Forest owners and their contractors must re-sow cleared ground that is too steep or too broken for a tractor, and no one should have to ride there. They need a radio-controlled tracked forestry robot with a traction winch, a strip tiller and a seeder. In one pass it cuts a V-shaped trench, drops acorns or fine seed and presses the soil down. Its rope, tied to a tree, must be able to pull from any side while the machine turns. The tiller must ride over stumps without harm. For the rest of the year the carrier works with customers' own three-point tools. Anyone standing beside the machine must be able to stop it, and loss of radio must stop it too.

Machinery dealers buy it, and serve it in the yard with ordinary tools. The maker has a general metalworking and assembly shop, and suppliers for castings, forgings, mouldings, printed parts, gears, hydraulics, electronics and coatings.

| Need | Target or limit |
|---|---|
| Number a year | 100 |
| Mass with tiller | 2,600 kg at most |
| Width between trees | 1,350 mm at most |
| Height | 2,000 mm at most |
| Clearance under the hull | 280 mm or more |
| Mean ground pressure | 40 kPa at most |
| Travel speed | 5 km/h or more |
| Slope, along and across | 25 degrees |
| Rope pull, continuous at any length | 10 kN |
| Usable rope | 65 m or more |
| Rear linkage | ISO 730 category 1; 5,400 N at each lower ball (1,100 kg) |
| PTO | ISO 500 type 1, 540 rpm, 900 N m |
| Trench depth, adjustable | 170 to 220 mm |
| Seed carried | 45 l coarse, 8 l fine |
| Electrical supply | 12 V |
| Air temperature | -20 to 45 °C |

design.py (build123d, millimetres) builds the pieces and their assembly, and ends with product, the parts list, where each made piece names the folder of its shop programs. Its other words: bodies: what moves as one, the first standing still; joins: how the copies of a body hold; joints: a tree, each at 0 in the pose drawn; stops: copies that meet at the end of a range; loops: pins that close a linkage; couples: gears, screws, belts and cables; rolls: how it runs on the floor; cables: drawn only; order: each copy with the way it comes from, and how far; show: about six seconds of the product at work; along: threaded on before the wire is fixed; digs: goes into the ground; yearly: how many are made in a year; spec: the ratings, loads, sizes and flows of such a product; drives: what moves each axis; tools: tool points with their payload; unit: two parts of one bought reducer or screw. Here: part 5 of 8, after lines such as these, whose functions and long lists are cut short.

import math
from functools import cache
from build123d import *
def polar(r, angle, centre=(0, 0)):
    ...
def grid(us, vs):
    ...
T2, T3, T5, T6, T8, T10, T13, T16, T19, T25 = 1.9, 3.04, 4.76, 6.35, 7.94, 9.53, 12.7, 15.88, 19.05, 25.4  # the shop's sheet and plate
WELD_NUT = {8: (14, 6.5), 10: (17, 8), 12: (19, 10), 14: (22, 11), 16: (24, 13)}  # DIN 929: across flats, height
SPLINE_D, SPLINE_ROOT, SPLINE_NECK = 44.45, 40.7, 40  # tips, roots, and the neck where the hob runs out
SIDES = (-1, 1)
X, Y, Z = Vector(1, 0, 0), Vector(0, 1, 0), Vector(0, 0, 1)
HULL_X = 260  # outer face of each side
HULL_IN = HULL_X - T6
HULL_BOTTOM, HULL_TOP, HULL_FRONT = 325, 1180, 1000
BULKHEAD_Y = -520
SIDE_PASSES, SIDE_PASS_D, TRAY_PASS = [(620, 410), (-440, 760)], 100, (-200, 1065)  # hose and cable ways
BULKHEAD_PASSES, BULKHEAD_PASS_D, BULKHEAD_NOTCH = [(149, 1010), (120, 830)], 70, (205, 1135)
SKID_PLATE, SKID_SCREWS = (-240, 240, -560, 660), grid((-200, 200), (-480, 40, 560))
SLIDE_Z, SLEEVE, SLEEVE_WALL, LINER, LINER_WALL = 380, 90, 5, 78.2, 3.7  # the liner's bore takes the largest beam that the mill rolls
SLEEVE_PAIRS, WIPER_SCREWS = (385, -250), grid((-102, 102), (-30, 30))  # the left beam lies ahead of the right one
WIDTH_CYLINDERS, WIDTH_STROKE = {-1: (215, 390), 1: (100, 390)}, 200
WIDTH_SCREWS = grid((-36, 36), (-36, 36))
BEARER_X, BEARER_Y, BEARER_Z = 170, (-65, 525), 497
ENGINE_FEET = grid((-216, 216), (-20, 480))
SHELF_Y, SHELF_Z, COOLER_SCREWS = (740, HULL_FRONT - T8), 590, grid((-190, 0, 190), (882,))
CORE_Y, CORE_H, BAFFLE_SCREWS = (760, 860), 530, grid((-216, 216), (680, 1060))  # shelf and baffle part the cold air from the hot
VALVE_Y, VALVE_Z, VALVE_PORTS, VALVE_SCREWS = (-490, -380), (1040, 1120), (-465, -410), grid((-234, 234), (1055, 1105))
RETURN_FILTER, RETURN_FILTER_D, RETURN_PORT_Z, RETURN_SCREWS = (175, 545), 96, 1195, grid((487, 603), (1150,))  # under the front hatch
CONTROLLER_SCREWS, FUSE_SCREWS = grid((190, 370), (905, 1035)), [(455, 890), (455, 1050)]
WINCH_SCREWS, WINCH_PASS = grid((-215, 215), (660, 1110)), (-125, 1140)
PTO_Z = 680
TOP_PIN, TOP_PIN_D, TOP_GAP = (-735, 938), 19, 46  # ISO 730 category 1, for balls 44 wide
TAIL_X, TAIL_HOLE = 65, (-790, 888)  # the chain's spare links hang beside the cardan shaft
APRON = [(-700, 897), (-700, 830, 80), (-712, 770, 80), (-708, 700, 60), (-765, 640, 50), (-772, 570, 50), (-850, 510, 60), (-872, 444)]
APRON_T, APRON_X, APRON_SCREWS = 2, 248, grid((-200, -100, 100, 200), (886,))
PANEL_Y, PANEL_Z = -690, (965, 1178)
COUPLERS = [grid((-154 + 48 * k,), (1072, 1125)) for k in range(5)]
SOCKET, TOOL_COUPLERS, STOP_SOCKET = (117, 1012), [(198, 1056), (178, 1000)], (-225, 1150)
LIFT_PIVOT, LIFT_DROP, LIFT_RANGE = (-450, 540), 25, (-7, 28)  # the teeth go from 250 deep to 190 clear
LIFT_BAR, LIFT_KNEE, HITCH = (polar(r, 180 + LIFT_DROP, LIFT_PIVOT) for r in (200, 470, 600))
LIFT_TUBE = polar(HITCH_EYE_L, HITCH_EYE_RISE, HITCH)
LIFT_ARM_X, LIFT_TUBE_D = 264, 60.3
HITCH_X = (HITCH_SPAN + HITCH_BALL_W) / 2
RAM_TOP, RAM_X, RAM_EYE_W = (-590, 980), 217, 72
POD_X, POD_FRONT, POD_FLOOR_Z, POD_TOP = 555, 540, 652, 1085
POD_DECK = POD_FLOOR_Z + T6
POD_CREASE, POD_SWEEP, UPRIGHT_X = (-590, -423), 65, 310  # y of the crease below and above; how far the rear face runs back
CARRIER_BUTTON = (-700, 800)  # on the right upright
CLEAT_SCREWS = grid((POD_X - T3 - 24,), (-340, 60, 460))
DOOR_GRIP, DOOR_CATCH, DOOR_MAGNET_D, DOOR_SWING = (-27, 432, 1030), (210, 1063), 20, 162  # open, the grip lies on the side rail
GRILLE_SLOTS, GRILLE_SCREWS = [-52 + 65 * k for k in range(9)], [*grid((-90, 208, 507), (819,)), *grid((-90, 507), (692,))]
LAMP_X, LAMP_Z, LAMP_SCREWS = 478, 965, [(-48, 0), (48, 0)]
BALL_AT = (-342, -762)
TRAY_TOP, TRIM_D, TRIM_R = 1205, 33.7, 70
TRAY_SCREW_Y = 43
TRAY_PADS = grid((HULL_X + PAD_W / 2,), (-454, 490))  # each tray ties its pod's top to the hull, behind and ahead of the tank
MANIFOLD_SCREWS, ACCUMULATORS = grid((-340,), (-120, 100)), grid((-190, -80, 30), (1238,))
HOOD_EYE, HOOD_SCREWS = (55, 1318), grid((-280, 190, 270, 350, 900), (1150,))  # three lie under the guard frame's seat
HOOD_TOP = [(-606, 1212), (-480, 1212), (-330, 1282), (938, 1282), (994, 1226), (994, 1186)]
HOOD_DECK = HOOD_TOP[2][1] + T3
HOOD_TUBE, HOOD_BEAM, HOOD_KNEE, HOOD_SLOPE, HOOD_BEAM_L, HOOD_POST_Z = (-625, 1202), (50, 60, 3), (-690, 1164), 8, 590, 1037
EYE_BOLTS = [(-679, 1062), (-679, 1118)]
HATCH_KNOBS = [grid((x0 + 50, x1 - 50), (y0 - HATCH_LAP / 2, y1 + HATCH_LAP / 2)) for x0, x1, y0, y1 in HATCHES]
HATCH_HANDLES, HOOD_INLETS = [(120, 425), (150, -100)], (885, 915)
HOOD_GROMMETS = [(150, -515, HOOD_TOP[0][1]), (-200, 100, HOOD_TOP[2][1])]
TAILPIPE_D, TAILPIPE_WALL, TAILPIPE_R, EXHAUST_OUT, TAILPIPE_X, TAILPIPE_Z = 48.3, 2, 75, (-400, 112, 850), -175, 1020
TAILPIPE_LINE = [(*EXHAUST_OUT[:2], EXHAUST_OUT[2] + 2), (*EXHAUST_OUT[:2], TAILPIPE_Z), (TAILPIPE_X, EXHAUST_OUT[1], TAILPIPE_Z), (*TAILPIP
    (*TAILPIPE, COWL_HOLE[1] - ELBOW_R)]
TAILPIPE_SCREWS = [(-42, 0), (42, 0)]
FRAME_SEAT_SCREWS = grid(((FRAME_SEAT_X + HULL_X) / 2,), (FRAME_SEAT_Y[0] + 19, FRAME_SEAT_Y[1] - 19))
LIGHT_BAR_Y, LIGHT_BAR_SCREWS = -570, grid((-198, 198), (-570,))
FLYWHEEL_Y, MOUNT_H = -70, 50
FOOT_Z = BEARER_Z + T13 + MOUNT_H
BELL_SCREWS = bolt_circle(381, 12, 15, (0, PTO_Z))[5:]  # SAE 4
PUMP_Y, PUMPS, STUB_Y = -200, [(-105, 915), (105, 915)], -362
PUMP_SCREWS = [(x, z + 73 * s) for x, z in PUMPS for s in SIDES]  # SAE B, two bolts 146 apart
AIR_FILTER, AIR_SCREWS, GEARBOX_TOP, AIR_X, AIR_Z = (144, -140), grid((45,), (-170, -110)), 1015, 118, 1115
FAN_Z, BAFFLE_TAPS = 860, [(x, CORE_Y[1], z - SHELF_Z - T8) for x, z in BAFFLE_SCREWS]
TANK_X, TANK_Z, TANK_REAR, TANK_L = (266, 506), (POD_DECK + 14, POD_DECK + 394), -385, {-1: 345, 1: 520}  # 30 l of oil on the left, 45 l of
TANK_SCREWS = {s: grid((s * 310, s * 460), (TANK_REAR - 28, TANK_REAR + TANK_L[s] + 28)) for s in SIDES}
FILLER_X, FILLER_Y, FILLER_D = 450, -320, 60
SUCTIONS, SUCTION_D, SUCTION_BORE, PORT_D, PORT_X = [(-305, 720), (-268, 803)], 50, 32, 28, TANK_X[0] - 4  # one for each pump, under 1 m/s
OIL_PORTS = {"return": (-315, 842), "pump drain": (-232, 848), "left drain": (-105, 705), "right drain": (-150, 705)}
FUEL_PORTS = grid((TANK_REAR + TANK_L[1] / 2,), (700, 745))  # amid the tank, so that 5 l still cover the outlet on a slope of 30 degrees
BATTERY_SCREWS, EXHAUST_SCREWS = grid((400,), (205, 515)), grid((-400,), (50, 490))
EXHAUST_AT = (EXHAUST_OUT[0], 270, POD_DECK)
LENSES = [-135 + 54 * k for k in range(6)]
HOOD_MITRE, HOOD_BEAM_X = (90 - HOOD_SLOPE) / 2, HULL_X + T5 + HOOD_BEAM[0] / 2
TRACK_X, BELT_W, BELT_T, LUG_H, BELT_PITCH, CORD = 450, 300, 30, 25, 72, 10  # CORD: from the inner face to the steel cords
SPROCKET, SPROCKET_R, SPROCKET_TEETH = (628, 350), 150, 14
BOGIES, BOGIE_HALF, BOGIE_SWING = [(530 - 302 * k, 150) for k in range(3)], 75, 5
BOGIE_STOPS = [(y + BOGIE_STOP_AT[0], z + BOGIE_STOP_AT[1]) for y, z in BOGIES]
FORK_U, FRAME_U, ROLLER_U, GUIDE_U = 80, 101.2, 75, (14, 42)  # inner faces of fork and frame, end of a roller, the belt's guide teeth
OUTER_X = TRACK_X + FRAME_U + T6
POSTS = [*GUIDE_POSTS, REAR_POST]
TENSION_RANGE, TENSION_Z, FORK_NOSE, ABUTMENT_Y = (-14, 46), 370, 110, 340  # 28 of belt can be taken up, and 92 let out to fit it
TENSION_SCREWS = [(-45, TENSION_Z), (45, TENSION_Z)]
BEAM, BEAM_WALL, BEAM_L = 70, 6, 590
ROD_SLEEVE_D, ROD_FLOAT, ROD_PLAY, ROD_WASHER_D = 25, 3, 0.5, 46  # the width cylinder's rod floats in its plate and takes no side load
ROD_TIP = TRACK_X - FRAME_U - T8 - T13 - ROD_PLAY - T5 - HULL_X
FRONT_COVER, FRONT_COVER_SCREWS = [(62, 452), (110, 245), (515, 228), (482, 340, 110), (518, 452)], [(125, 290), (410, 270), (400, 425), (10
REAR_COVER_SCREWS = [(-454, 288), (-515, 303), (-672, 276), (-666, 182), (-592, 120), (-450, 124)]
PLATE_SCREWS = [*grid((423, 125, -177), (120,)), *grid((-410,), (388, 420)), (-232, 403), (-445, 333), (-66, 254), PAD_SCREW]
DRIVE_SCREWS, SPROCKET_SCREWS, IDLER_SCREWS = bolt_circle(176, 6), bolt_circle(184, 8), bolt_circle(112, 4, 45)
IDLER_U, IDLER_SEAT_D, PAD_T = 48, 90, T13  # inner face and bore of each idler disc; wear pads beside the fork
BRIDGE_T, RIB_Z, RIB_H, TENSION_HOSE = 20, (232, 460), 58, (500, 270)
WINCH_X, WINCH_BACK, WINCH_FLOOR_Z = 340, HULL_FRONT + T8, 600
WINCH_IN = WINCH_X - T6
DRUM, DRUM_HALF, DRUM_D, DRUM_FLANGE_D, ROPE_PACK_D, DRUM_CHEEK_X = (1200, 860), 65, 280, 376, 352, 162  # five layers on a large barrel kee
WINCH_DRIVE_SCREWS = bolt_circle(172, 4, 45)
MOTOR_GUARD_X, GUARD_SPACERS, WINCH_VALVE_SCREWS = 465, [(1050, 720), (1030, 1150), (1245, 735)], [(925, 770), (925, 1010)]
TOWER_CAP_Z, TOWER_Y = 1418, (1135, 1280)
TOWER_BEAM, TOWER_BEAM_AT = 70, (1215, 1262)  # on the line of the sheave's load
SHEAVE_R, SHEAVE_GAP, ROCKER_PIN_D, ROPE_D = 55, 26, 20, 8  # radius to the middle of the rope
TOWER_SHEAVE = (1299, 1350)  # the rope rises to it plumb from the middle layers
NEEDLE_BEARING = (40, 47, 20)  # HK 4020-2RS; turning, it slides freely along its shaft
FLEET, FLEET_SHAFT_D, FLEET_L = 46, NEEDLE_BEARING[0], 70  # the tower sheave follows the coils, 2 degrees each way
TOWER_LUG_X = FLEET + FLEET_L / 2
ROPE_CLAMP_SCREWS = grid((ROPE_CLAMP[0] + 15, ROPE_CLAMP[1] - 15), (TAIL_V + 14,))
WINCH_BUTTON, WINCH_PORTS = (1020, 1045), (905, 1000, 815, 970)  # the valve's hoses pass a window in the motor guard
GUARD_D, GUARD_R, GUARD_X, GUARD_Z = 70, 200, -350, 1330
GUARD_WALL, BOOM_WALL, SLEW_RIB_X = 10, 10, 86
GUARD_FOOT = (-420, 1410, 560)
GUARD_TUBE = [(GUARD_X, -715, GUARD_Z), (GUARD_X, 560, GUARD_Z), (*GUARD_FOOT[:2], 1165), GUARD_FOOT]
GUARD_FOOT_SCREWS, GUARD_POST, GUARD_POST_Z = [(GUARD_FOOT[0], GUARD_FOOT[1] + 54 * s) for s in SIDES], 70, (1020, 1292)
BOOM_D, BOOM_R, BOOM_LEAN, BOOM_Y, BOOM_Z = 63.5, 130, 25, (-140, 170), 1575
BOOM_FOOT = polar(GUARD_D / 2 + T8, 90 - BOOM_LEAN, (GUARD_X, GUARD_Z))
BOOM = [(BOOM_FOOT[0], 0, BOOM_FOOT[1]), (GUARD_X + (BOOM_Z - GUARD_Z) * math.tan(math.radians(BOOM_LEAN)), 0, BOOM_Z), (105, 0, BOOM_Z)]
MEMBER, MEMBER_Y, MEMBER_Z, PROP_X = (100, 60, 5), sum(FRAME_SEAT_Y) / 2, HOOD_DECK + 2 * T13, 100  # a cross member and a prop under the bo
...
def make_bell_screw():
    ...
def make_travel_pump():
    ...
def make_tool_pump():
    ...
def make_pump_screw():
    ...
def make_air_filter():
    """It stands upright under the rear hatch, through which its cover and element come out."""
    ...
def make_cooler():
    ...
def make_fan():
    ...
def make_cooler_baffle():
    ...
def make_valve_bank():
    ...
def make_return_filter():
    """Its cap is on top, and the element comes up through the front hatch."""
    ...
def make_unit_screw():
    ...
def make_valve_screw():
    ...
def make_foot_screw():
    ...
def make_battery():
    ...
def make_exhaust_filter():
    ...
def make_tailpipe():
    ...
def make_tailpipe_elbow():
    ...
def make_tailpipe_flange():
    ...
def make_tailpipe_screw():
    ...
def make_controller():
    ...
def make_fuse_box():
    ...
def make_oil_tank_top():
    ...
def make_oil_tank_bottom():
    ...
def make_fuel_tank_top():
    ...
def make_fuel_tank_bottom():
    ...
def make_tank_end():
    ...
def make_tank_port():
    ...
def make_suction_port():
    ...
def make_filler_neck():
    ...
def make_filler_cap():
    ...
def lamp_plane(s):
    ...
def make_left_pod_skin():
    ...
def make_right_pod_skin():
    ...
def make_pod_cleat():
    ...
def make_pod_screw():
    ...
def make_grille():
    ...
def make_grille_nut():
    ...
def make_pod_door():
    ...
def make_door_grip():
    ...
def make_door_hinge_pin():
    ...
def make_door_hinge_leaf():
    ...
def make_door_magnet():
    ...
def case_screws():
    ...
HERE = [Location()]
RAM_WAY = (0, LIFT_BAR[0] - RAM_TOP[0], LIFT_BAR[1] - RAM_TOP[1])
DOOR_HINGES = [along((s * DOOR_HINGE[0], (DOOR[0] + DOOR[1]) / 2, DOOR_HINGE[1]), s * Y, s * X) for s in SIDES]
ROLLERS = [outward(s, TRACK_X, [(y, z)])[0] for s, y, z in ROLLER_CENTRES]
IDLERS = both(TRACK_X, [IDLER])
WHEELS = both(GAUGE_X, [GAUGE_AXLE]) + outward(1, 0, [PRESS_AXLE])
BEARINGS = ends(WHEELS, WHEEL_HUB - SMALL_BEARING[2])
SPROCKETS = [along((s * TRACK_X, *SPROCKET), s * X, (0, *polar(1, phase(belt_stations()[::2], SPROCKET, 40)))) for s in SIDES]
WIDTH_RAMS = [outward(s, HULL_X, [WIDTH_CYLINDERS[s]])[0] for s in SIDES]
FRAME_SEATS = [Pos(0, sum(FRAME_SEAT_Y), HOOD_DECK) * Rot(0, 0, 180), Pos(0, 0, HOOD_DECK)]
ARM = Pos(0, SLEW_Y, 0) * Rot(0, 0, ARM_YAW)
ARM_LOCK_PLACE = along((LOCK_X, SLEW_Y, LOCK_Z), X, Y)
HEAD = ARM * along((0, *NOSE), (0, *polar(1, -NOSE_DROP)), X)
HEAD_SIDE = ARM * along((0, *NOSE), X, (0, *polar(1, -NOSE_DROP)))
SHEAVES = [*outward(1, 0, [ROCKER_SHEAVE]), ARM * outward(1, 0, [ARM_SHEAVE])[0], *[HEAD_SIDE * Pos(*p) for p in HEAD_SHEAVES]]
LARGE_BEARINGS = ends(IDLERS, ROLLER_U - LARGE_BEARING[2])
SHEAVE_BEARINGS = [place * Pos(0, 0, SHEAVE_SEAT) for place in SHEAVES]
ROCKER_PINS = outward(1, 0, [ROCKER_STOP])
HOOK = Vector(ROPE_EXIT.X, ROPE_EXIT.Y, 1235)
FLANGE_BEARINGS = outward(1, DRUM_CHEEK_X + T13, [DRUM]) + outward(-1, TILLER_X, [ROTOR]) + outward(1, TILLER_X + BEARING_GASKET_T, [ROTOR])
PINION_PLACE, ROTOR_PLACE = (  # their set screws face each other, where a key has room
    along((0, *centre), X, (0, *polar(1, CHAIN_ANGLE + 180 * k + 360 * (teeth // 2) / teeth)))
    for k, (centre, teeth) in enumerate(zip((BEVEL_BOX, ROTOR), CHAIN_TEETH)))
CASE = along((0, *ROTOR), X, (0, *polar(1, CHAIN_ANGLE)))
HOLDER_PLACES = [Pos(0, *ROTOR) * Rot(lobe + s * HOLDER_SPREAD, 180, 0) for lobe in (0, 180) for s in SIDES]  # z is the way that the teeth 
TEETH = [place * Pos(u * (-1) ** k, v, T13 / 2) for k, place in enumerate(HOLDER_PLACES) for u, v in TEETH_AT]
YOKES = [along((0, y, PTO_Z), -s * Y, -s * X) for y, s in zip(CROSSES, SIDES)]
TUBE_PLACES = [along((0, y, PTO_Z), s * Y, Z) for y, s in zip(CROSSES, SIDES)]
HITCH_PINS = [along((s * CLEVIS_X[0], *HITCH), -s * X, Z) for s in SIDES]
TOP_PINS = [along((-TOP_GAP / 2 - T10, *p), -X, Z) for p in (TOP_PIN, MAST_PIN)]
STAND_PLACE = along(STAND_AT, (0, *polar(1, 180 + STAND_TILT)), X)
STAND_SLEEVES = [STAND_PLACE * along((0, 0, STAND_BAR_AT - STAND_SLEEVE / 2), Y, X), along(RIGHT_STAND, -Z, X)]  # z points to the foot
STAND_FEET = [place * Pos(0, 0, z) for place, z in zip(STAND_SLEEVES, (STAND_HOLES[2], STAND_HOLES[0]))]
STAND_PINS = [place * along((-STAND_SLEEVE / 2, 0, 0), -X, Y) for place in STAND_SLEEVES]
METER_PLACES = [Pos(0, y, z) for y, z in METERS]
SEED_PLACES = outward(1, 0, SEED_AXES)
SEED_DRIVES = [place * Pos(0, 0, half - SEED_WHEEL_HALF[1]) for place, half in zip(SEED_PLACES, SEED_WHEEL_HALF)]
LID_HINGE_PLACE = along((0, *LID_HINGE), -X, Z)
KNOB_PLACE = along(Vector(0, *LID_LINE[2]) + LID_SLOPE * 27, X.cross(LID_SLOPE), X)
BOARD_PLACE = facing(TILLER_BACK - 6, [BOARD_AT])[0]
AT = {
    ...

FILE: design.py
    "Skid pad": upright(HULL_BOTTOM + T5, SKID_SCREWS) + upright(POD_TOP - T10, [(s * x, y) for s in SIDES for x, y in TRAY_PADS]),
    "Valve nut": facing(BULKHEAD_Y - T5, VALVE_SCREWS),
    "Hood nut": inward(-1, HULL_IN, HOOD_SCREWS) + inward(1, HULL_IN, HOOD_SCREWS),
    "Eye nut": inward(-1, HULL_IN, EYE_BOLTS),
    "Winch nut": facing(HULL_FRONT - T8, WINCH_SCREWS),
    "Side grommet": both(HULL_IN, SIDE_PASSES),
    "Bulkhead grommet": facing(BULKHEAD_Y - T5, BULKHEAD_PASSES, 1),
    "Ball pin": upright(POD_DECK, [BALL_AT]),
    "Ball nut": upright(POD_FLOOR_Z, [BALL_AT], -1),
    # Rear lift
    "Lift arm": [flank(s, LIFT_ARM_X, T13) for s in SIDES],
    "Lift tube": outward(1, -HITCH_X - 14, [LIFT_TUBE]),
    "Hitch eye": [flank(s, HITCH_X - T13 / 2, T13) for s in SIDES],
    "Hitch ball": both(HITCH_X, [HITCH]),
    "Lift pin": outward(1, 0, [LIFT_PIVOT, LIFT_BAR]),
    "Cylinder pin": outward(1, 0, [RAM_TOP]),
    "Pin washer": both(LIFT_ARM_X + T13, [LIFT_PIVOT, LIFT_BAR]) + both(HULL_X, [RAM_TOP]) + both(TILLER_X, [TIE_AT])
        + both(TOWER_LUG_X + T10, [TOWER_SHEAVE]),
    "Pin screw": [place * Pos(0, 0, T5) for place in both(LIFT_ARM_X + T13, [LIFT_PIVOT, LIFT_BAR]) + both(HULL_X, [RAM_TOP])],
    "Cylinder spacer": outward(1, RAM_EYE_W / 2 + 0.5 - RAM_X, [LIFT_BAR, RAM_TOP]),
    "Lift cylinder barrel": [along((s * RAM_X, *RAM_TOP), RAM_WAY, s * X) for s in SIDES],
    "Lift cylinder rod": [along((s * RAM_X, *RAM_TOP), RAM_WAY, s * X) for s in SIDES],
    "Apron": HERE,
    "Apron strip": [across(APRON[0][0] - APRON_T)],
    "Apron screw": facing(APRON[0][0] - APRON_T - T3, APRON_SCREWS),
    "Yellow coupler": facing(PANEL_Y, COUPLERS[0]),
    "Green coupler": facing(PANEL_Y, COUPLERS[1]),
    "Blue coupler": facing(PANEL_Y, COUPLERS[2]),
    "Red coupler": facing(PANEL_Y, COUPLERS[3]),
    "White coupler": facing(PANEL_Y, COUPLERS[4]),
    "Tool coupler": facing(PANEL_Y, TOOL_COUPLERS),
    "Implement socket": facing(PANEL_Y, [SOCKET]),
    "Stop socket": facing(PANEL_Y, [STOP_SOCKET]),
    # Power pack
    "Engine mount": upright(BEARER_Z + T13, ENGINE_FEET),
    "Engine": HERE,
    "Flywheel": facing(FLYWHEEL_Y, [(0, PTO_Z)], 1),
    "Engine screw": upright(FOOT_Z + 14, ENGINE_FEET),
    "PTO gearbox": HERE,
    "PTO stub": facing(STUB_Y, [(0, PTO_Z)]),
    "Gearbox input": facing(STUB_Y + 0.2, [(0, PTO_Z)], 1),
    "Bell screw": facing(FLYWHEEL_Y - 14, BELL_SCREWS),
    "Travel pump": facing(PUMP_Y, PUMPS[:1]),
    "Tool pump": facing(PUMP_Y, PUMPS[1:]),
    "Pump screw": facing(PUMP_Y - 16, PUMP_SCREWS),
    "Air filter": [Pos(0, 0, GEARBOX_TOP)],
    "Cooler": [Pos(0, 0, SHELF_Z + T8)],
    "Fan": facing(652, [(0, FAN_Z)], 1),
    "Cooler baffle": [across(CORE_Y[1] + T2)],
    "Baffle screw": facing(CORE_Y[1] + T2, BAFFLE_SCREWS, 1),
    "Valve bank": HERE,
    "Return filter": HERE,
    "Return filter screw": inward(1, HULL_IN - 6, RETURN_SCREWS),
    "Unit screw": upright(GEARBOX_TOP + 6, AIR_SCREWS) + upright(SHELF_Z + T8 + 6, COOLER_SCREWS),
    "Valve screw": facing(BULKHEAD_Y + 8, VALVE_SCREWS, 1),
    "Foot screw": upright(POD_DECK + 8, BATTERY_SCREWS + EXHAUST_SCREWS),
    "Battery": [Pos(BATTERY_SCREWS[0][0], 360, POD_DECK)],
    "Exhaust filter": [Pos(*EXHAUST_AT)],
    "Tailpipe": HERE,
    "Tailpipe elbow": [Pos(*TAILPIPE_LINE[-1])],
    "Tailpipe flange": [Pos(*EXHAUST_OUT)],
    "Tailpipe screw": [Pos(*EXHAUST_OUT) * Pos(*p, T5) for p in TAILPIPE_SCREWS],
    "Controller": [flank(1, HULL_X, 0)],
    "Fuse box": [flank(1, HULL_X, 0)],
    "Controller screw": outward(1, HULL_X + 6, CONTROLLER_SCREWS + FUSE_SCREWS),
    "Oil tank top": HERE,
    "Oil tank bottom": HERE,
    "Fuel tank top": HERE,
    "Fuel tank bottom": HERE,
    "Tank end": [Pos(s * sum(TANK_X) / 2 - s, y, POD_DECK) * Rot(0, 0, turn) for s in SIDES
        for y, turn in ((TANK_REAR, 180), (TANK_REAR + TANK_L[s], 0))],
    "Tank port": inward(-1, TANK_X[0], OIL_PORTS.values()) + inward(1, TANK_X[0], FUEL_PORTS),
    "Suction port": inward(-1, TANK_X[0], SUCTIONS),
    "Filler neck": upright(TANK_Z[1] - 8, [(s * FILLER_X, FILLER_Y) for s in SIDES]),
    "Filler cap": upright(TANK_Z[1] + 62, [(s * FILLER_X, FILLER_Y) for s in SIDES]),
    "Tank screw": upright(POD_DECK + T3, TANK_SCREWS[-1] + TANK_SCREWS[1]),
    # Pods, trays and hood
    "Left pod skin": HERE,
    "Right pod skin": HERE,
    "Pod cleat": [Pos(0, 0, z + T8 / 2) * Rot(0, turn, 0) for turn in (180, 0) for z in (POD_DECK, POD_TOP - T8)],
    "Pod screw": upright(POD_FLOOR_Z, [(s * x, y) for s in SIDES for x, y in CLEAT_SCREWS], -1),
    "Grille": [flank(s, POD_X, T2) for s in SIDES],
    "Grille screw": both(POD_X + T2, GRILLE_SCREWS),
    "Grille nut": inward(-1, POD_X - T3, GRILLE_SCREWS) + inward(1, POD_X - T3, GRILLE_SCREWS),
    "Pod door": [flank(s, POD_X + 0.5, T2) for s in SIDES],
    "Door grip": [along((s * (POD_X + 0.5 + T2), (DOOR_GRIP[0] + DOOR_GRIP[1]) / 2, DOOR_GRIP[2]), s * Y, s * X) for s in SIDES],
    "Door hinge pin": DOOR_HINGES,
    "Door hinge leaf": DOOR_HINGES,
    "Door magnet": both(POD_X + 0.5, [DOOR_CATCH]),
    "Work lamp": [lamp_plane(s).location for s in SIDES],
    "Lamp nut": [lamp_plane(s).location * along((*p, -T3), -Z) for s in SIDES for p in LAMP_SCREWS],
    "Lamp screw": [lamp_plane(s).location * Pos(*p, 4) for s in SIDES for p in LAMP_SCREWS],
    "Left tray floor": [Pos(0, 0, POD_TOP)],
    "Right tray floor": [Pos(0, 0, POD_TOP)],
    "Tray wall": [Pos(0, 0, (POD_TOP + T3 + TRAY_TOP) / 2) * Rot(0, turn, 0) for turn in (180, 0)],
    "Tray wall screw": both(POD_X, [(TRAY_SCREW_Y, (POD_TOP + T3 + TRAY_TOP) / 2)]),
    "Tray wall nut": [inward(s, POD_X - T3, [(TRAY_SCREW_Y, (POD_TOP + T3 + TRAY_TOP) / 2)])[0] for s in SIDES],
    "Tray trim": [Pos(0, 0, POD_TOP + T3 + TRIM_D / 2) * Rot(0, turn, 0) for turn in (180, 0)],
    "Tray screw": upright(POD_TOP + T3, [(s * x, y) for s in SIDES for x, y in CLEAT_SCREWS]) + upright(POD_TOP, MANIFOLD_SCREWS, -1),
    "Tray pad screw": upright(POD_TOP + T3, [(s * x, y) for s in SIDES for x, y in TRAY_PADS]),
    "Accumulator manifold": HERE,
    "Accumulator": outward(-1, 357, ACCUMULATORS),
    "Hood cheek": [flank(s, HULL_X, T5) for s in SIDES],
    "Hood top": HERE,
    "Front hatch": [Pos(0, 0, HOOD_DECK)],
    "Rear hatch": [Pos(0, 0, HOOD_DECK)],
    "Hatch handle": upright(HOOD_DECK + T2, HATCH_HANDLES),
    "Hatch knob": upright(HOOD_DECK + T2, HATCH_KNOBS[0] + HATCH_KNOBS[1]),
    "Grommet": [Pos(p) for p in HOOD_GROMMETS],
    "Frame seat": FRAME_SEATS,
    "Hood tube": outward(1, -HULL_X, [HOOD_TUBE]),
    "Hood post": [along((s * HOOD_BEAM_X, *HOOD_KNEE), -Z, -X) for s in SIDES],
    "Hood post sleeve": both(HULL_X + T5, EYE_BOLTS),
    "Hood beam": [along((s * HOOD_BEAM_X, *HOOD_KNEE), (0, *polar(1, HOOD_SLOPE)), X) for s in SIDES],
    "Exhaust cowl": HERE,
    "Hood screw": both(HULL_X + T5, HOOD_SCREWS),
    "Light bar": [Pos(0, LIGHT_BAR_Y, HOOD_TOP[0][1] + T3)],
    "Light bar lens": [Pos(x, LIGHT_BAR_Y - 24, HOOD_TOP[0][1] + T3 + 48) * Rot(90, 0, 0) for x in LENSES],
    "Light bar screw": upright(HOOD_TOP[0][1] + T3 + 4, LIGHT_BAR_SCREWS),
    "Light bar nut": upright(HOOD_TOP[0][1], LIGHT_BAR_SCREWS, -1) + upright(HOOD_DECK - T3, HATCH_KNOBS[0] + HATCH_KNOBS[1], -1),
    # Track units
    "Rubber track": [flank(1, s * TRACK_X, 0) for s in SIDES],
    "Track inner plate": [flank(s, TRACK_X - FRAME_U - T8, T8) for s in SIDES],
    "Track rib": [Pos(s * (TRACK_X - FRAME_U - T8), 0, z + T8 / 2) * Rot(0, 90 + 90 * s, 0) for s in SIDES for z in RIB_Z],
    "Rod plate": [flank(s, TRACK_X - FRAME_U - T8 - T13, T13) * Pos(WIDTH_CYLINDERS[s][0], 0) for s in SIDES],
    "Slide beam": [along((s * (TRACK_X - FRAME_U - T8), y - s * SLEEVE / 2, SLIDE_Z), -s * X, Y) for s in SIDES for y in SLEEVE_PAIRS],
    "Beam web": [along((s * (TRACK_X - FRAME_U - T8), y - s * SLEEVE / 2 + side * (BEAM + T6) / 2, 0), s * Y, -s * X) for s in SIDES for y in SLEEVE_PAIRS
        for side in SIDES],
    "Frame post": both(TRACK_X - FRAME_U, POSTS),
    "Bogie post": both(TRACK_X - FRAME_U, BOGIES),
    "Bogie stop": both(TRACK_X - FRAME_U - 5, BOGIE_STOPS),
    "Outer bogie stop": both(TRACK_X + FRAME_U - 25, BOGIE_STOPS),
    "Tension abutment": [Pos(s * TRACK_X, ABUTMENT_Y + T13 / 2, 0) * Rot(0, 0, 90 - 90 * s) * Rot(90, 0, 0) for s in SIDES],
    "Track outer plate": [flank(s, TRACK_X + FRAME_U, T6) for s in SIDES],
    "Post bolt": both(OUTER_X, BOGIES),
    "Collar bolt": both(OUTER_X, POSTS),
    "Tensioner cover": [flank(s, OUTER_X, T5) for s in SIDES],
    "Idler cover": [flank(s, OUTER_X, T5) for s in SIDES],
    "Track cover screw": both(OUTER_X + T5, FRONT_COVER_SCREWS + REAR_COVER_SCREWS),
    "Plate screw": both(OUTER_X, PLATE_SCREWS),
    "Travel motor": both(TRACK_X, [SPROCKET]),
    "Travel hub": SPROCKETS,
    "Travel motor screw": [along((s * (TRACK_X - FRAME_U - T8), SPROCKET[0] + u, SPROCKET[1] + v), -s * X) for s in SIDES for u, v in DRIVE_SCREWS],
    "Sprocket": SPROCKETS,
    "Sprocket screw": [place * Pos(*p, T13 / 2) for place in SPROCKETS for p in SPROCKET_SCREWS],
    "Track roller": ROLLERS[:14],
    "Rear roller": ROLLERS[14:],
    "Roller axle": ROLLERS[:14],
    "Rear roller axle": ROLLERS[14:],
    "Roller screw": ends(ROLLERS[:14], FORK_U + T8)
        + [ends([place], FRAME_U + t)[k] for place in ROLLERS[14:] for k, t in enumerate((T8, T6))],
    "Idler axle": IDLERS,
    "Idler spacer": ends(IDLERS, ROLLER_U),
    "Bearing inner ring": BEARINGS,
    "Bearing outer ring": BEARINGS,
    "Large bearing inner ring": LARGE_BEARINGS,
    "Large bearing outer ring": LARGE_BEARINGS,
    "Axle screw": ends(WHEELS, WHEEL_FORK + T6),
    "Large axle screw": ends(IDLERS, FORK_U + T8),
    "Bogie plate": [Pos(s * TRACK_X, y, z) * flank(side, FORK_U, T8) for s in SIDES for y, z in BOGIES for side in (-s, s)],
    "Bogie bush": both(TRACK_X, BOGIES),
    "Fork plate": [Pos(s * TRACK_X, 0, 0) * flank(side, FORK_U, T8) for s in SIDES for side in (-s, s)],
    "Fork bridge": [Pos(s * TRACK_X, 0, 0) * across(FORK_NOSE - 8) for s in SIDES],
    "Wear pad": [Pos(s * TRACK_X, 0, 0) * flank(side, FRAME_U - PAD_T, PAD_T) for s in SIDES for side in (-s, s)],
    "Idler hub": IDLERS,
    "Idler disc": ends(IDLERS, IDLER_U),
    "Idler screw": [place * Pos(*p, T13) for place in ends(IDLERS, IDLER_U) for p in IDLER_SCREWS],
    "Tension cylinder barrel": facing(ABUTMENT_Y, [(s * TRACK_X, TENSION_Z) for s in SIDES]),
    "Tension cylinder rod": facing(ABUTMENT_Y, [(s * TRACK_X, TENSION_Z) for s in SIDES]),
    "Fork screw": facing(FORK_NOSE - 8 - BRIDGE_T, [(s * TRACK_X, TENSION_Z) for s in SIDES]),
    "Tension screw": facing(ABUTMENT_Y + T13, [(s * TRACK_X + x, z) for s in SIDES for x, z in TENSION_SCREWS], 1),
    "Width cylinder barrel": WIDTH_RAMS,
    "Width cylinder rod": WIDTH_RAMS,
    "Width cylinder screw": [place * Pos(*p, 14) for place in WIDTH_RAMS for p in WIDTH_SCREWS],
    "Width rod screw": [place * Pos(0, 0, ROD_TIP + T13 + ROD_PLAY + 2 * T5) for place in WIDTH_RAMS],
    "Rod washer": [place * Pos(0, 0, ROD_TIP + z) for place in WIDTH_RAMS for z in (0, T5 + T13 + ROD_PLAY)],
    "Rod sleeve": [place * Pos(0, 0, ROD_TIP + T5) for place in WIDTH_RAMS],
    # Traction winch
    "Winch back plate": [across(WINCH_BACK)],
    "Winch side": [flank(s, WINCH_IN, T6) for s in SIDES],
    "Winch floor": [Pos(0, 0, WINCH_FLOOR_Z)],
    "Drum cheek": [flank(s, DRUM_CHEEK_X, T13) for s in SIDES],
    "Tower cap": [Pos(0, 0, TOWER_CAP_Z)],
    "Tower beam": outward(1, -WINCH_IN, [TOWER_BEAM_AT]),
    "Tower lug": [flank(s, TOWER_LUG_X, T10) for s in SIDES],
    "Fleet shaft": outward(1, 0, [TOWER_SHEAVE]),
    "Fleet sheave": outward(1, 0, [TOWER_SHEAVE]),
    "Fleet bearing": ends(outward(1, 0, [TOWER_SHEAVE]), FLEET_L / 2 - NEEDLE_BEARING[2] - 1),
    "Outrigger": [Pos(0, 0, GUARD_FOOT[2] - T8 - T13)],
    "Winch screw": facing(WINCH_BACK, WINCH_SCREWS, 1),
    "Drum barrel": outward(1, -DRUM_HALF, [DRUM]),
    "Drum flange": both(DRUM_HALF, [DRUM]),
    "Rope clamp": outward(1, DRUM_HALF + T10, [DRUM]),
    "Rope clamp screw": outward(1, DRUM_HALF + T10 + 15, [(DRUM[0] + u, DRUM[1] + v) for u, v in ROPE_CLAMP_SCREWS]),
    "Drum shaft": outward(-1, 0, [DRUM]),
    "Rope pack": outward(1, 1 - DRUM_HALF, [DRUM]),
    "Winch motor": outward(-1, DRUM_CHEEK_X + T13, [DRUM]),
    "Winch output": outward(-1, DRUM_CHEEK_X + T13, [DRUM]),
    "Winch motor screw": [outward(-1, DRUM_CHEEK_X + T13, [DRUM])[0] * Pos(*p, 14) for p in WINCH_DRIVE_SCREWS],
    "Flange bearing housing": FLANGE_BEARINGS,
    "Flange bearing insert": FLANGE_BEARINGS,
    "Bearing set screw": [place * along((0, FLANGE_SHAFT_D / 2 - 0.01 + 8, 35), Y) for place in FLANGE_BEARINGS],
    "Flange bearing screw": [place * Pos(*p, 14) for place in FLANGE_BEARINGS for p in FLANGE_SCREWS],
    "Guard spacer": outward(-1, (WINCH_X + MOTOR_GUARD_X) / 2, GUARD_SPACERS),
    "Motor guard": [flank(-1, MOTOR_GUARD_X, T6)],
    "Guard screw": outward(1, -WINCH_IN, GUARD_SPACERS) + outward(-1, MOTOR_GUARD_X + T6, GUARD_SPACERS)
    + upright(GUARD_FOOT[2], GUARD_FOOT_SCREWS) + both(TOWER_LUG_X + T10 + T5, [TOWER_SHEAVE]),
    "Winch valve": [flank(-1, MOTOR_GUARD_X + T6, 0)],
    "Winch valve screw": outward(-1, MOTOR_GUARD_X + T6 + 8, WINCH_VALVE_SCREWS),
    "Sheave": SHEAVES,
    "Sheave pin": SHEAVES,
    "Sheave bearing inner ring": SHEAVE_BEARINGS,
    "Sheave bearing outer ring": SHEAVE_BEARINGS,
    "Rocker pin": ROCKER_PINS,
    "Load pin": outward(-1, HANGER_X + T6, [ROCKER_PIVOT]),
    "Load pin nut": outward(1, HANGER_X + T6 + 0.2, [ROCKER_PIVOT]),
    "Load pin keeper": [flank(-1, HANGER_X + T6, T5)],
    "Keeper screw": outward(-1, HANGER_X + T6 + T5, KEEPER_SCREWS),
    "Sheave screw": ends(SHEAVES, SHEAVE_GAP / 2 + T6)[::2],
    "Rocker screw": ends(ROCKER_PINS, HANGER_X + T6)[1::2],
    "Sheave nut": ends(SHEAVES, SHEAVE_GAP / 2 + T6)[1::2] + ends(ROCKER_PINS, HANGER_X + T6)[::2],
    # Guard frame and rope arm
    "Guard tube": HERE,
    "Guard foot": [Pos(0, 0, GUARD_FOOT[2] - T8)],
    "Guard bracket": [place * Pos(0, 0, T13) for place in FRAME_SEATS],
    "Cross member": outward(1, GUARD_X + GUARD_D / 2, [(MEMBER_Y, MEMBER_Z + MEMBER[1] / 2)]),
    "Guard saddle": [across(MEMBER_Y - MEMBER[0] / 2), across(MEMBER_Y + MEMBER[0] / 2 + T8)],
    "Bracket screw": [place * Pos(*p, 2 * T13) for place in FRAME_SEATS for p in FRAME_SEAT_SCREWS],
    "Guard end plate": [across(GUARD_TUBE[0][1])],
    "Guard post": HERE,
    "Guard post sleeve": outward(-1, HOOD_BEAM_X + HOOD_BEAM[0] / 2, EYE_BOLTS),
    "Eye bolt": outward(-1, HOOD_BEAM_X + HOOD_BEAM[0] / 2 + GUARD_POST, EYE_BOLTS),
    "Boom pad": [along((BOOM_FOOT[0], 0, BOOM_FOOT[1]), Vector(BOOM[0]) - Vector(BOOM[1]), Y)],
    "Boom tube": [Pos(0, y, 0) for y in BOOM_Y],
    "Boom prop": [Pos(PROP_X, MEMBER_Y, MEMBER_TOP)],
    "Tube cap": outward(1, BOOM[-1][0], grid(BOOM_Y, (BOOM_Z,))) + both(HITCH_X + 14, [LIFT_TUBE]),
    "Stay": HERE,
    "Stay screw": upright(TOWER_CAP_Z + T10 + STAY, [(STAY_X, STAY_SCREW_Y)]),
    "Stay nut": upright(TOWER_CAP_Z, [(STAY_X, STAY_SCREW_Y)], -1),
    "Receiver plate": [across(BOOM_Y[1] - BOOM_D / 2)],
    "Radio receiver": [across(BOOM_Y[1] - BOOM_D / 2 - T3)],
    "Receiver screw": facing(BOOM_Y[1] - BOOM_D / 2, RECEIVER_SCREWS, 1),
    "Slewing plate": [Pos(0, SLEW_Y, SLEW_SEAT_Z)],
    "Slewing rib": [flank(s, SLEW_RIB_X, T13) for s in SIDES],
    "Slewing inner ring": [Pos(0, SLEW_Y, SLEW_Z)],
    "Slewing outer ring": [ARM * Pos(0, 0, SLEW_Z)],
    "Slewing screw": upright(SLEW_SEAT_Z, [(x, y + SLEW_Y) for x, y in SLEW_INNER_SCREWS], -1)
        + [ARM * place for place in upright(SLEW_Z + SLEW_SUNK, SLEW_TAPS, -1)],
    "Slewing bolt": [ARM * place for place in upright(SLEW_Z + SLEW_SUNK, SLEW_NUTS, -1)],
    "Slewing nut": [ARM * place for place in upright(ARM_Z, SLEW_NUTS)],
    "Lock plate": [ARM * Pos(0, 0, ARM_Z - T16 - T25)],
    "Arm lock body": [ARM_LOCK_PLACE],
    "Arm lock pin": [ARM_LOCK_PLACE],
    "Arm lock screw": upright(SLEW_Z + 8, [(x, y + SLEW_Y) for x, y in LOCK_SCREWS]),
    "Rocker hanger": [flank(s, HANGER_X, T6) for s in SIDES],
    "Rocker switch": outward(-1, HANGER_X + T6, [ROCKER_SWITCH]),
    "Rocker cheek": [flank(s, SHEAVE_GAP / 2, T6) for s in SIDES],
    "Rope guard": outward(1, -SHEAVE_GAP / 2, [ROPE_GUARD]),
    "Rope guard screw": outward(-1, SHEAVE_GAP / 2 + T6, [ROPE_GUARD]),
    "Rope guard nut": outward(1, SHEAVE_GAP / 2 + T6, [ROPE_GUARD]),
    "Rocker lever": [across(LEVER_Y[0]) * Pos(0, LEVER_Z)],
    "Rocker weight": facing(LEVER_Y[1], [(0, LEVER_Z)]),
    "Weight plate": facing(LEVER_Y[1] - WEIGHT_L, [(0, LEVER_Z)]),
    "Arm base": [ARM * Pos(0, 0, ARM_Z - T16)],
    "Arm side": [ARM * flank(s, ARM_X - T5, T5) for s in SIDES],
    "Arm belly": [ARM],
    "Arm back strip": [ARM * flank(s, ARM_X - T5 - ARM_STRIP_W, ARM_STRIP_W) for s in SIDES],
    "Arm sheave lug": [ARM * flank(s, SHEAVE_GAP / 2, T6) for s in SIDES],

    "Nose plate": [HEAD * Pos(0, 0, NOSE_BACK)],
    "Swivel spigot": [HEAD],
    "Head plate": [HEAD * Pos(0, 0, HEAD_CHEEK[0][0] - T10)],
    "Swivel sleeve": [HEAD],
    "Swivel bush": ends([HEAD * Pos(0, 0, sum(SWIVEL_SLEEVE) / 2)], (SWIVEL_SLEEVE[1] - SWIVEL_SLEEVE[0]) / 2),
    "Swivel circlip": [HEAD * Pos(0, 0, SWIVEL_GROOVE[1] + 0.1)],
    "Head cheek": [HEAD_SIDE * Pos(0, 0, z) for z in (-SHEAVE_GAP / 2 - T6, SHEAVE_GAP / 2)],
    "Rope hook": [Pos(HOOK)],
    # Strip tiller
    "Left tiller side": [flank(-1, TILLER_IN, T6)],
    "Right tiller side": [flank(1, TILLER_IN, T6)],
    "Bearing nut": inward(-1, TILLER_IN, ROTOR_SCREWS) + inward(1, TILLER_IN, ROTOR_SCREWS),
    "Rotor hood": HERE,
    "Headstock": [across(HEADSTOCK_Y)],
    "Headstock rib": [Pos(0, BEVEL_BOX[0] + BEVEL_HALF, MAST_PIN[1] + 8)],
    "Yoke guard": [across(CROSSES[1] + GUARD_LAP)],
    "Mast lug": [flank(s, TOP_GAP / 2, T10) for s in SIDES],
    "Cross beam": outward(1, -CLEVIS_X[1] - T10 - 10, [CROSS_BEAM_AT]),
    "Beam cap": [flank(s, CLEVIS_X[1] + T10 + 10, T3) * Pos(*CROSS_BEAM_AT) for s in SIDES],
    "Clevis plate": [flank(s, x, T10) for s in SIDES for x in CLEVIS_X],
    "Hitch pin": HITCH_PINS,
    "Hitch nut": [place * along((0, 0, -HITCH_GRIP), -Z) for place in HITCH_PINS],
    "Top link pin": TOP_PINS,
    "Top link nut": [place * along((0, 0, -TOP_GRIP), -Z) for place in TOP_PINS],
    "Top link chain": [along((0, *TOP_PIN), (0, MAST_PIN[0] - TOP_PIN[0], MAST_PIN[1] - TOP_PIN[1]), X)],
    "Chain tail": [along((-TAIL_X - T10 / 2, TAIL_HOLE[0], TAIL_HOLE[1] - 7.2), -Z, Y)],
    "Tie bar": outward(1, 0, [TIE_AT]),
    "Stop rod": outward(1, 0, [STOP_ROD]),
    "Tie screw": both(TILLER_X + T5, [TIE_AT]) + both(TILLER_X, [STOP_ROD]),
    "Rotor tube": [ROTOR_PLACE * Pos(0, 0, -ROTOR_TUBE_HALF)],
    "Rotor flange": ends([ROTOR_PLACE], ROTOR_TUBE_HALF),
    "Rotor drive stub": [ROTOR_PLACE],
    "Rotor end stub": [ROTOR_PLACE * Rot(0, 180, 0)],
    "Stub screw": [place * Pos(*p, 0) for place in ends([ROTOR_PLACE], STUB_FLANGE[1]) for p in STUB_SCREWS],
    "Rotor star": [along((-T13 / 2, *ROTOR), X, Y)],
    "Tooth holder": [place * Rot(0, 180 * (k % 2), 0) for k, place in enumerate(HOLDER_PLACES)],
    "Carbide tooth": TEETH,
    "Tooth nut": [place * along((0, 0, -T13), -Z) for place in TEETH],
    "Bevel gearbox": [Pos(0, *BEVEL_BOX)],
    "Bevel input shaft": facing(BEVEL_BOX[0], [(0, PTO_Z)], 1),
    "Bevel output shaft": [PINION_PLACE],
    "Gearbox screw": facing(HEADSTOCK_Y, [(x, PTO_Z + z) for x, z in BEVEL_SCREWS], 1),
    "Gearbox flange screw": outward(1, TILLER_X, BEVEL_FLANGE_SCREWS),
    "Chain pinion": [PINION_PLACE * Pos(0, 0, CHAIN_X)],
    "Chain wheel": [ROTOR_PLACE * Pos(0, 0, CHAIN_X)],
    "Chain wheel screw": [place * along((SPLINE_D / 2 + 12, 0, CHAIN_X + WHEEL_SCREW_Z), X) for place in (PINION_PLACE, ROTOR_PLACE)],
    "Roller chain": [flank(1, CHAIN_X, 0)],
    "Chain tensioner": [CASE * Pos(*TENSIONER_AT, TILLER_X)],
    "Tensioner screw": inward(1, TILLER_IN, [TENSIONER_SCREW]),
    "Case rim": [CASE * Pos(0, 0, TILLER_X)],
    "Case flange": [CASE * Pos(0, 0, CASE_X)],
    "Case skid": [CASE * Pos(0, 0, TILLER_X)],
    "Case seal": [CASE * Pos(0, 0, CASE_X + T8)],
    "Bearing gasket": outward(1, TILLER_X, [ROTOR]),
    "Case lid": [CASE * Pos(0, 0, CASE_LID_X)],
    "Case screw": [CASE * Pos(*p, CASE_LID_X + T3) for p in case_screws()],
    "Side plug": outward(-1, TILLER_X, [SIDE_PLUG]),
    "Plug nut": [CASE * Pos(*p, CASE_LID_X + T3) for p in CASE_PLUGS],
    "Case plug": [CASE * Pos(*p, CASE_LID_X + T3 + WELD_NUT[16][1]) for p in CASE_PLUGS],
    "Cardan yoke": YOKES,
    "Cardan cross": YOKES,
    "Cardan outer tube": TUBE_PLACES[:1],
    "Cardan inner tube": TUBE_PLACES[1:],
    "Outer shaft guard": TUBE_PLACES[:1],
    "Inner shaft guard": TUBE_PLACES[1:],
    "Yoke screw": [place * along((YOKE_BOLT_X, 30, STUB_END + LOCK_GROOVE), Y) for place in YOKES],
    "Side cover": [flank(s, TILLER_X, T2) for s in SIDES],
    "Side strap": [flank(-1, TILLER_X, T6)],
    "Side screw": both(TILLER_X + T2, SIDE_COVER_SCREWS) + both(TILLER_X, SIDE_SCREWS),
    "Strap screw": outward(-1, TILLER_X + T6, STRAP_SCREWS),
    "Stand eye": [STAND_PLACE * Pos(0, 0, z) for z in STAND_EYES],
    "Stand bar": [STAND_PLACE],
    "Stand sleeve": STAND_SLEEVES,
    "Stand leg": STAND_FEET,
    "Stand pin": STAND_PINS,
    "Sleeve nut": [place * along((0, 0, -STAND_SLEEVE), -Z) for place in STAND_PINS],
    "Stand screw": [STAND_PLACE * along((0, STAND / 2, STAND_BOLT_AT), Y, X)],
    "Stand nut": [STAND_PLACE * along((0, -STAND / 2, STAND_BOLT_AT), -Y, X)],
    "Stand foot": STAND_FEET,
    "Stand cap": [place * Pos(0, 0, T8) for place in STAND_FEET],
    # Seeder
    "Rear wall": [across(TILLER_BACK + T6)],
    "Wall grommet": facing(TILLER_BACK + T6, [WALL_HOLE]),
    "Type plate": [across(TILLER_BACK)],
    "Coarse hopper": HERE,
    "Funnel plate": [along((s * FUNNEL_X, COARSE_HOPPER[1][0] + T2, COARSE_HOPPER[1][1] + 1.4 * T2),
        (s * X).rotate(Axis.Y, -s * FUNNEL_SLOPE).cross(Y), (s * X).rotate(Axis.Y, -s * FUNNEL_SLOPE)) for s in SIDES],
    "Fine hopper floor": [Pos(0, 0, FINE_FLOOR_Z)],
    "Top cover": [Pos(0, 0, TILLER_TOP - T6)],
    "Coarse metering housing": METER_PLACES[:1],
    "Metering housing": METER_PLACES[1:],
    "Seed brush": METER_PLACES[1:],
    "Coarse seed brush": METER_PLACES[:1],
    "Coarse seed wheel": SEED_PLACES[:1],
    "Seed finger": [SEED_PLACES[0] * along((*polar(FINGER_R - FINGER_L, angle), x), (*polar(1, angle), 0)) for x, angle in FINGERS],
    "Fine seed wheel": SEED_PLACES[1:],
    "Seed wheel screw": [place * along((25, 0, 17), X) for place in SEED_DRIVES],
    "Seed gearmotor": SEED_DRIVES,
    "Seed shaft": SEED_DRIVES,
    "Metering screw": [place * Pos(*p, 37) for place in SEED_DRIVES for p in GEARMOTOR_SCREWS]
        + [place * Pos(*p, T2) for place, screws in zip(METER_PLACES, METER_SCREWS) for p in screws],
    "Covering shoe": [across(TILLER_BACK + T6 + T10)],
    "Hose plate": [Pos(0, 0, HOSE_PLATE_Z)],
    "Shoe screw": facing(TILLER_BACK, SHOE_SCREWS),
    "Hopper lid": HERE,
    "Lid strike": [KNOB_PLACE * Pos(0, 0, -T2)],
    "Catch rail": [KNOB_PLACE * Pos(0, 0, -T2 - 0.5 - T3)],
    "Lid magnet": [KNOB_PLACE * Pos(0, 0, -T2)],
    "Lid hinge pin": [LID_HINGE_PLACE],
    "Hinge screw": upright(TILLER_TOP + 3, HINGE_SCREWS),
    "Lid hinge leaf": [LID_HINGE_PLACE],
    "Lid screw": upright(TILLER_TOP + LID_T + 2, [(x, LID_HINGE[0] - 24) for x in LID_SCREWS]) + [KNOB_PLACE * Pos(x, 0, -T2) * Rot(180, 0, 0)
        for x in LID_KNOBS],
    "Lid nut": upright(TILLER_TOP, [(x, LID_HINGE[0] - 24) for x in LID_SCREWS], -1),
    "Lid knob": [KNOB_PLACE * Pos(x, 0, LID_T) for x in LID_KNOBS],
    "Lamp box": [Pos(0, BOX_SEAT, LAMP_BOX_Z[0])],
    "Lamp box top": [Pos(0, 0, LAMP_BOX_Z[1])],
    "Lamp box bottom": [Pos(0, 0, LAMP_BOX_Z[0] - T5)],
    "Lamp box screw": facing(BOX_SEAT - T2, LAMP_BOX_SCREWS),
    "Lamp box washer": facing(TILLER_BACK, LAMP_BOX_SCREWS),
    "Lamp box gasket": [across(TILLER_BACK)],
    "Beacon": upright(LAMP_BOX_Z[1] + T5, [BEACON]),
    "Stop button": upright(LAMP_BOX_Z[1] + T5, [STOP_BUTTON]) + outward(1, UPRIGHT_X, [CARRIER_BUTTON])
        + outward(-1, MOTOR_GUARD_X + T6, [WINCH_BUTTON]),
    "Cable gland": upright(LAMP_BOX_Z[0] - T5, BOX_GLANDS, -1),
    "Seeder board": [BOARD_PLACE],
    "Board spacer": [BOARD_PLACE * Pos(*p, -6) for p in BOARD_SCREWS],
    "Board screw": [BOARD_PLACE * Pos(*p, BOARD[2]) for p in BOARD_SCREWS],
    # Ground wheels
    "Tyre": WHEELS,
    "Wheel rim": WHEELS,
    "Wheel disc": [place * Pos(0, 0, -T6 / 2) for place in WHEELS],
    "Wheel hub": WHEELS,
    "Wheel axle": WHEELS,
    "Wheel spacer": ends(WHEELS, WHEEL_HUB),
    "Gauge pad": [flank(s, TILLER_X, T13) for s in SIDES],
    "Gauge plate": [flank(s, TILLER_X + T13, T6) for s in SIDES],
    "Left gauge fork": HERE,
    "Right gauge fork": HERE,
    "Gauge screw": both(TILLER_X + T13 + T6 + 2.5, GAUGE_HOLES[:2]),
    "Gauge washer": both(TILLER_X + T13 + T6, GAUGE_HOLES[:2]),
    "Press foot": [Pos(0, TILLER_BACK - T6 / 2, 0) * Rot(90, 0, 0) * Rot(0, turn, 0) for turn in (180, 0)],
    "Press foot screw": facing(TILLER_BACK - T6, [(s * x, z) for s in SIDES for x, z in PRESS_FOOT_SCREWS]),
    "Press foot nut": facing(TILLER_BACK + T6, [(s * x, z) for s in SIDES for x, z in PRESS_FOOT_SCREWS], 1),
    "Press lug": [flank(s, PRESS_LUG_X, T8) for s in SIDES],
    "Left press arm": HERE,
    "Right press arm": HERE,
    "Press arm tube": outward(1, 0.8 - PRESS_LUG_X, [PRESS_PIVOT]),
    "Press arm pin": outward(1, 0, [PRESS_PIVOT]),
    "Press arm screw": both(PRESS_LUG_X + T8, [PRESS_PIVOT]),
}
SCREW_USES = {  # each common size is one piece, wherever it sits
    "Screw M6x10": ("Wiper screw", "Tank screw", "Grille screw", "Tray wall screw", "Keeper screw", "Hinge screw", "Lamp box screw"),
    "Screw M6x12": ("Baffle screw", "Controller screw", "Light bar screw", "Receiver screw", "Case screw", "Strap screw"),
    "Screw M8x12": ("Upright screw", "Return filter screw", "Tray screw", "Track cover screw", "Plate screw", "Tray pad screw"),
    "Screw M10x20": ("Hood screw", "Tensioner screw", "Side plug", "Press foot screw"),
    "Screw M10x25": ("Axle screw", "Rope clamp screw", "Arm lock screw"),
    "Screw M12x25": ("Travel motor screw", "Roller screw", "Guard screw", "Bracket screw", "Tie screw", "Gearbox screw", "Gauge screw"),
}
AT.update({screw: [place for use in uses for place in AT[use]] for screw, uses in SCREW_USES.items()})

if __name__ == "__main__":
    assembly = Compound(children=[
        *copies(make_hull_side(), AT["Hull side"]),  # Hull side
        *copies(make_hull_floor(), AT["Hull floor"]),  # Hull floor
        *copies(make_front_wall(), AT["Front wall"]),  # Front wall
        *copies(make_bulkhead(), AT["Bulkhead"]),  # Bulkhead
        *copies(make_beam_sleeve(), AT["Beam sleeve"]),  # Beam sleeve
        *copies(make_slide_liner(), AT["Slide liner"]),  # Slide liner
        *copies(make_slide_shim(), AT["Slide shim"]),  # Slide shim
        *copies(make_wiper_plate(), AT["Wiper plate"]),  # Wiper plate
        *copies(make_engine_bearer(), AT["Engine bearer"]),  # Engine bearer
        *copies(make_cylinder_pad(), AT["Cylinder pad"]),  # Cylinder pad
        *copies(make_cooler_shelf(), AT["Cooler shelf"]),  # Cooler shelf
        *copies(make_top_link_beam(), AT["Top link beam"]),  # Top link beam
        *copies(make_top_link_lug(), AT["Top link lug"]),  # Top link lug
        *copies(make_tail_lug(), AT["Tail lug"]),  # Tail lug
        *copies(make_pto_shield(), AT["PTO shield"]),  # PTO shield
        *copies(make_coupler_panel(), AT["Coupler panel"]),  # Coupler panel
        *copies(make_coupler_rib(), AT["Coupler rib"]),  # Coupler rib
        *copies(make_lift_boss(), AT["Lift boss"]),  # Lift boss
        *copies(make_lift_bush(), AT["Lift bush"]),  # Lift bush
        *copies(make_left_pod_floor(), AT["Left pod floor"]),  # Left pod floor
        *copies(make_right_pod_floor(), AT["Right pod floor"]),  # Right pod floor
        *copies(make_side_rail(), AT["Side rail"]),  # Side rail
        *copies(make_left_upright(), AT["Left upright"]),  # Left upright
        *copies(make_right_upright(), AT["Right upright"]),  # Right upright
        *copies(make_skid_plate(), AT["Skid plate"]),  # Skid plate
        *copies(make_skid_screw(), AT["Skid screw"]),  # Skid screw
        *copies(make_skid_pad(), AT["Skid pad"]),  # Skid pad
        *copies(make_valve_nut(), AT["Valve nut"]),  # Valve nut
        *copies(make_hood_nut(), AT["Hood nut"]),  # Hood nut
        *copies(make_eye_nut(), AT["Eye nut"]),  # Eye nut
        *copies(make_winch_nut(), AT["Winch nut"]),  # Winch nut
        *copies(make_side_grommet(), AT["Side grommet"]),  # Side grommet
        *copies(make_bulkhead_grommet(), AT["Bulkhead grommet"]),  # Bulkhead grommet
        *copies(make_ball_pin(), AT["Ball pin"]),  # Ball pin
        *copies(make_ball_nut(), AT["Ball nut"]),  # Ball nut
        *copies(make_lift_arm(), AT["Lift arm"]),  # Lift arm
        *copies(make_lift_tube(), AT["Lift tube"]),  # Lift tube
        *copies(make_hitch_eye(), AT["Hitch eye"]),  # Hitch eye
        *copies(make_hitch_ball(), AT["Hitch ball"]),  # Hitch ball
        *copies(make_lift_pin(), AT["Lift pin"]),  # Lift pin
        *copies(make_cylinder_pin(), AT["Cylinder pin"]),  # Cylinder pin
        *copies(make_pin_washer(), AT["Pin washer"]),  # Pin washer
        *copies(make_pin_screw(), AT["Pin screw"]),  # Pin screw
        *copies(make_cylinder_spacer(), AT["Cylinder spacer"]),  # Cylinder spacer
        *copies(make_lift_cylinder_barrel(), AT["Lift cylinder barrel"]),  # Lift cylinder barrel
        *copies(make_lift_cylinder_rod(), AT["Lift cylinder rod"]),  # Lift cylinder rod
        *copies(make_apron(), AT["Apron"]),  # Apron
        *copies(make_apron_strip(), AT["Apron strip"]),  # Apron strip
        *copies(make_apron_screw(), AT["Apron screw"]),  # Apron screw
        *copies(make_yellow_coupler(), AT["Yellow coupler"]),  # Yellow coupler
        *copies(make_green_coupler(), AT["Green coupler"]),  # Green coupler
        *copies(make_blue_coupler(), AT["Blue coupler"]),  # Blue coupler
        *copies(make_red_coupler(), AT["Red coupler"]),  # Red coupler
        *copies(make_white_coupler(), AT["White coupler"]),  # White coupler
        *copies(make_tool_coupler(), AT["Tool coupler"]),  # Tool coupler
        *copies(make_implement_socket(), AT["Implement socket"]),  # Implement socket
        *copies(make_stop_socket(), AT["Stop socket"]),  # Stop socket
        *copies(make_engine_mount(), AT["Engine mount"]),  # Engine mount
        *copies(make_engine(), AT["Engine"]),  # Engine
        *copies(make_flywheel(), AT["Flywheel"]),  # Flywheel
        *copies(make_engine_screw(), AT["Engine screw"]),  # Engine screw
        *copies(make_pto_gearbox(), AT["PTO gearbox"]),  # PTO gearbox
        *copies(make_pto_stub(), AT["PTO stub"]),  # PTO stub
        *copies(make_gearbox_input(), AT["Gearbox input"]),  # Gearbox input
        *copies(make_bell_screw(), AT["Bell screw"]),  # Bell screw
        *copies(make_travel_pump(), AT["Travel pump"]),  # Travel pump
        *copies(make_tool_pump(), AT["Tool pump"]),  # Tool pump
        *copies(make_pump_screw(), AT["Pump screw"]),  # Pump screw
        *copies(make_air_filter(), AT["Air filter"]),  # Air filter
        *copies(make_cooler(), AT["Cooler"]),  # Cooler
        *copies(make_fan(), AT["Fan"]),  # Fan
        *copies(make_cooler_baffle(), AT["Cooler baffle"]),  # Cooler baffle
        *copies(make_valve_bank(), AT["Valve bank"]),  # Valve bank
        *copies(make_return_filter(), AT["Return filter"]),  # Return filter
        *copies(make_unit_screw(), AT["Unit screw"]),  # Unit screw
        *copies(make_valve_screw(), AT["Valve screw"]),  # Valve screw
        *copies(make_foot_screw(), AT["Foot screw"]),  # Foot screw
        *copies(make_battery(), AT["Battery"]),  # Battery
        *copies(make_exhaust_filter(), AT["Exhaust filter"]),  # Exhaust filter
        *copies(make_tailpipe(), AT["Tailpipe"]),  # Tailpipe
        *copies(make_tailpipe_elbow(), AT["Tailpipe elbow"]),  # Tailpipe elbow
        *copies(make_tailpipe_flange(), AT["Tailpipe flange"]),  # Tailpipe flange
        *copies(make_tailpipe_screw(), AT["Tailpipe screw"]),  # Tailpipe screw
        *copies(make_controller(), AT["Controller"]),  # Controller
        *copies(make_fuse_box(), AT["Fuse box"]),  # Fuse box
        *copies(make_oil_tank_top(), AT["Oil tank top"]),  # Oil tank top
        *copies(make_oil_tank_bottom(), AT["Oil tank bottom"]),  # Oil tank bottom
        *copies(make_fuel_tank_top(), AT["Fuel tank top"]),  # Fuel tank top
        *copies(make_fuel_tank_bottom(), AT["Fuel tank bottom"]),  # Fuel tank bottom
        *copies(make_tank_end(), AT["Tank end"]),  # Tank end
        *copies(make_tank_port(), AT["Tank port"]),  # Tank port
        *copies(make_suction_port(), AT["Suction port"]),  # Suction port
        *copies(make_filler_neck(), AT["Filler neck"]),  # Filler neck
        *copies(make_filler_cap(), AT["Filler cap"]),  # Filler cap
        *copies(make_left_pod_skin(), AT["Left pod skin"]),  # Left pod skin
        *copies(make_right_pod_skin(), AT["Right pod skin"]),  # Right pod skin
        *copies(make_pod_cleat(), AT["Pod cleat"]),  # Pod cleat
        *copies(make_pod_screw(), AT["Pod screw"]),  # Pod screw
        *copies(make_grille(), AT["Grille"]),  # Grille
        *copies(make_grille_nut(), AT["Grille nut"]),  # Grille nut
        *copies(make_pod_door(), AT["Pod door"]),  # Pod door
        *copies(make_door_grip(), AT["Door grip"]),  # Door grip
        *copies(make_door_hinge_pin(), AT["Door hinge pin"]),  # Door hinge pin
        *copies(make_door_hinge_leaf(), AT["Door hinge leaf"]),  # Door hinge leaf
        *copies(make_door_magnet(), AT["Door magnet"]),  # Door magnet
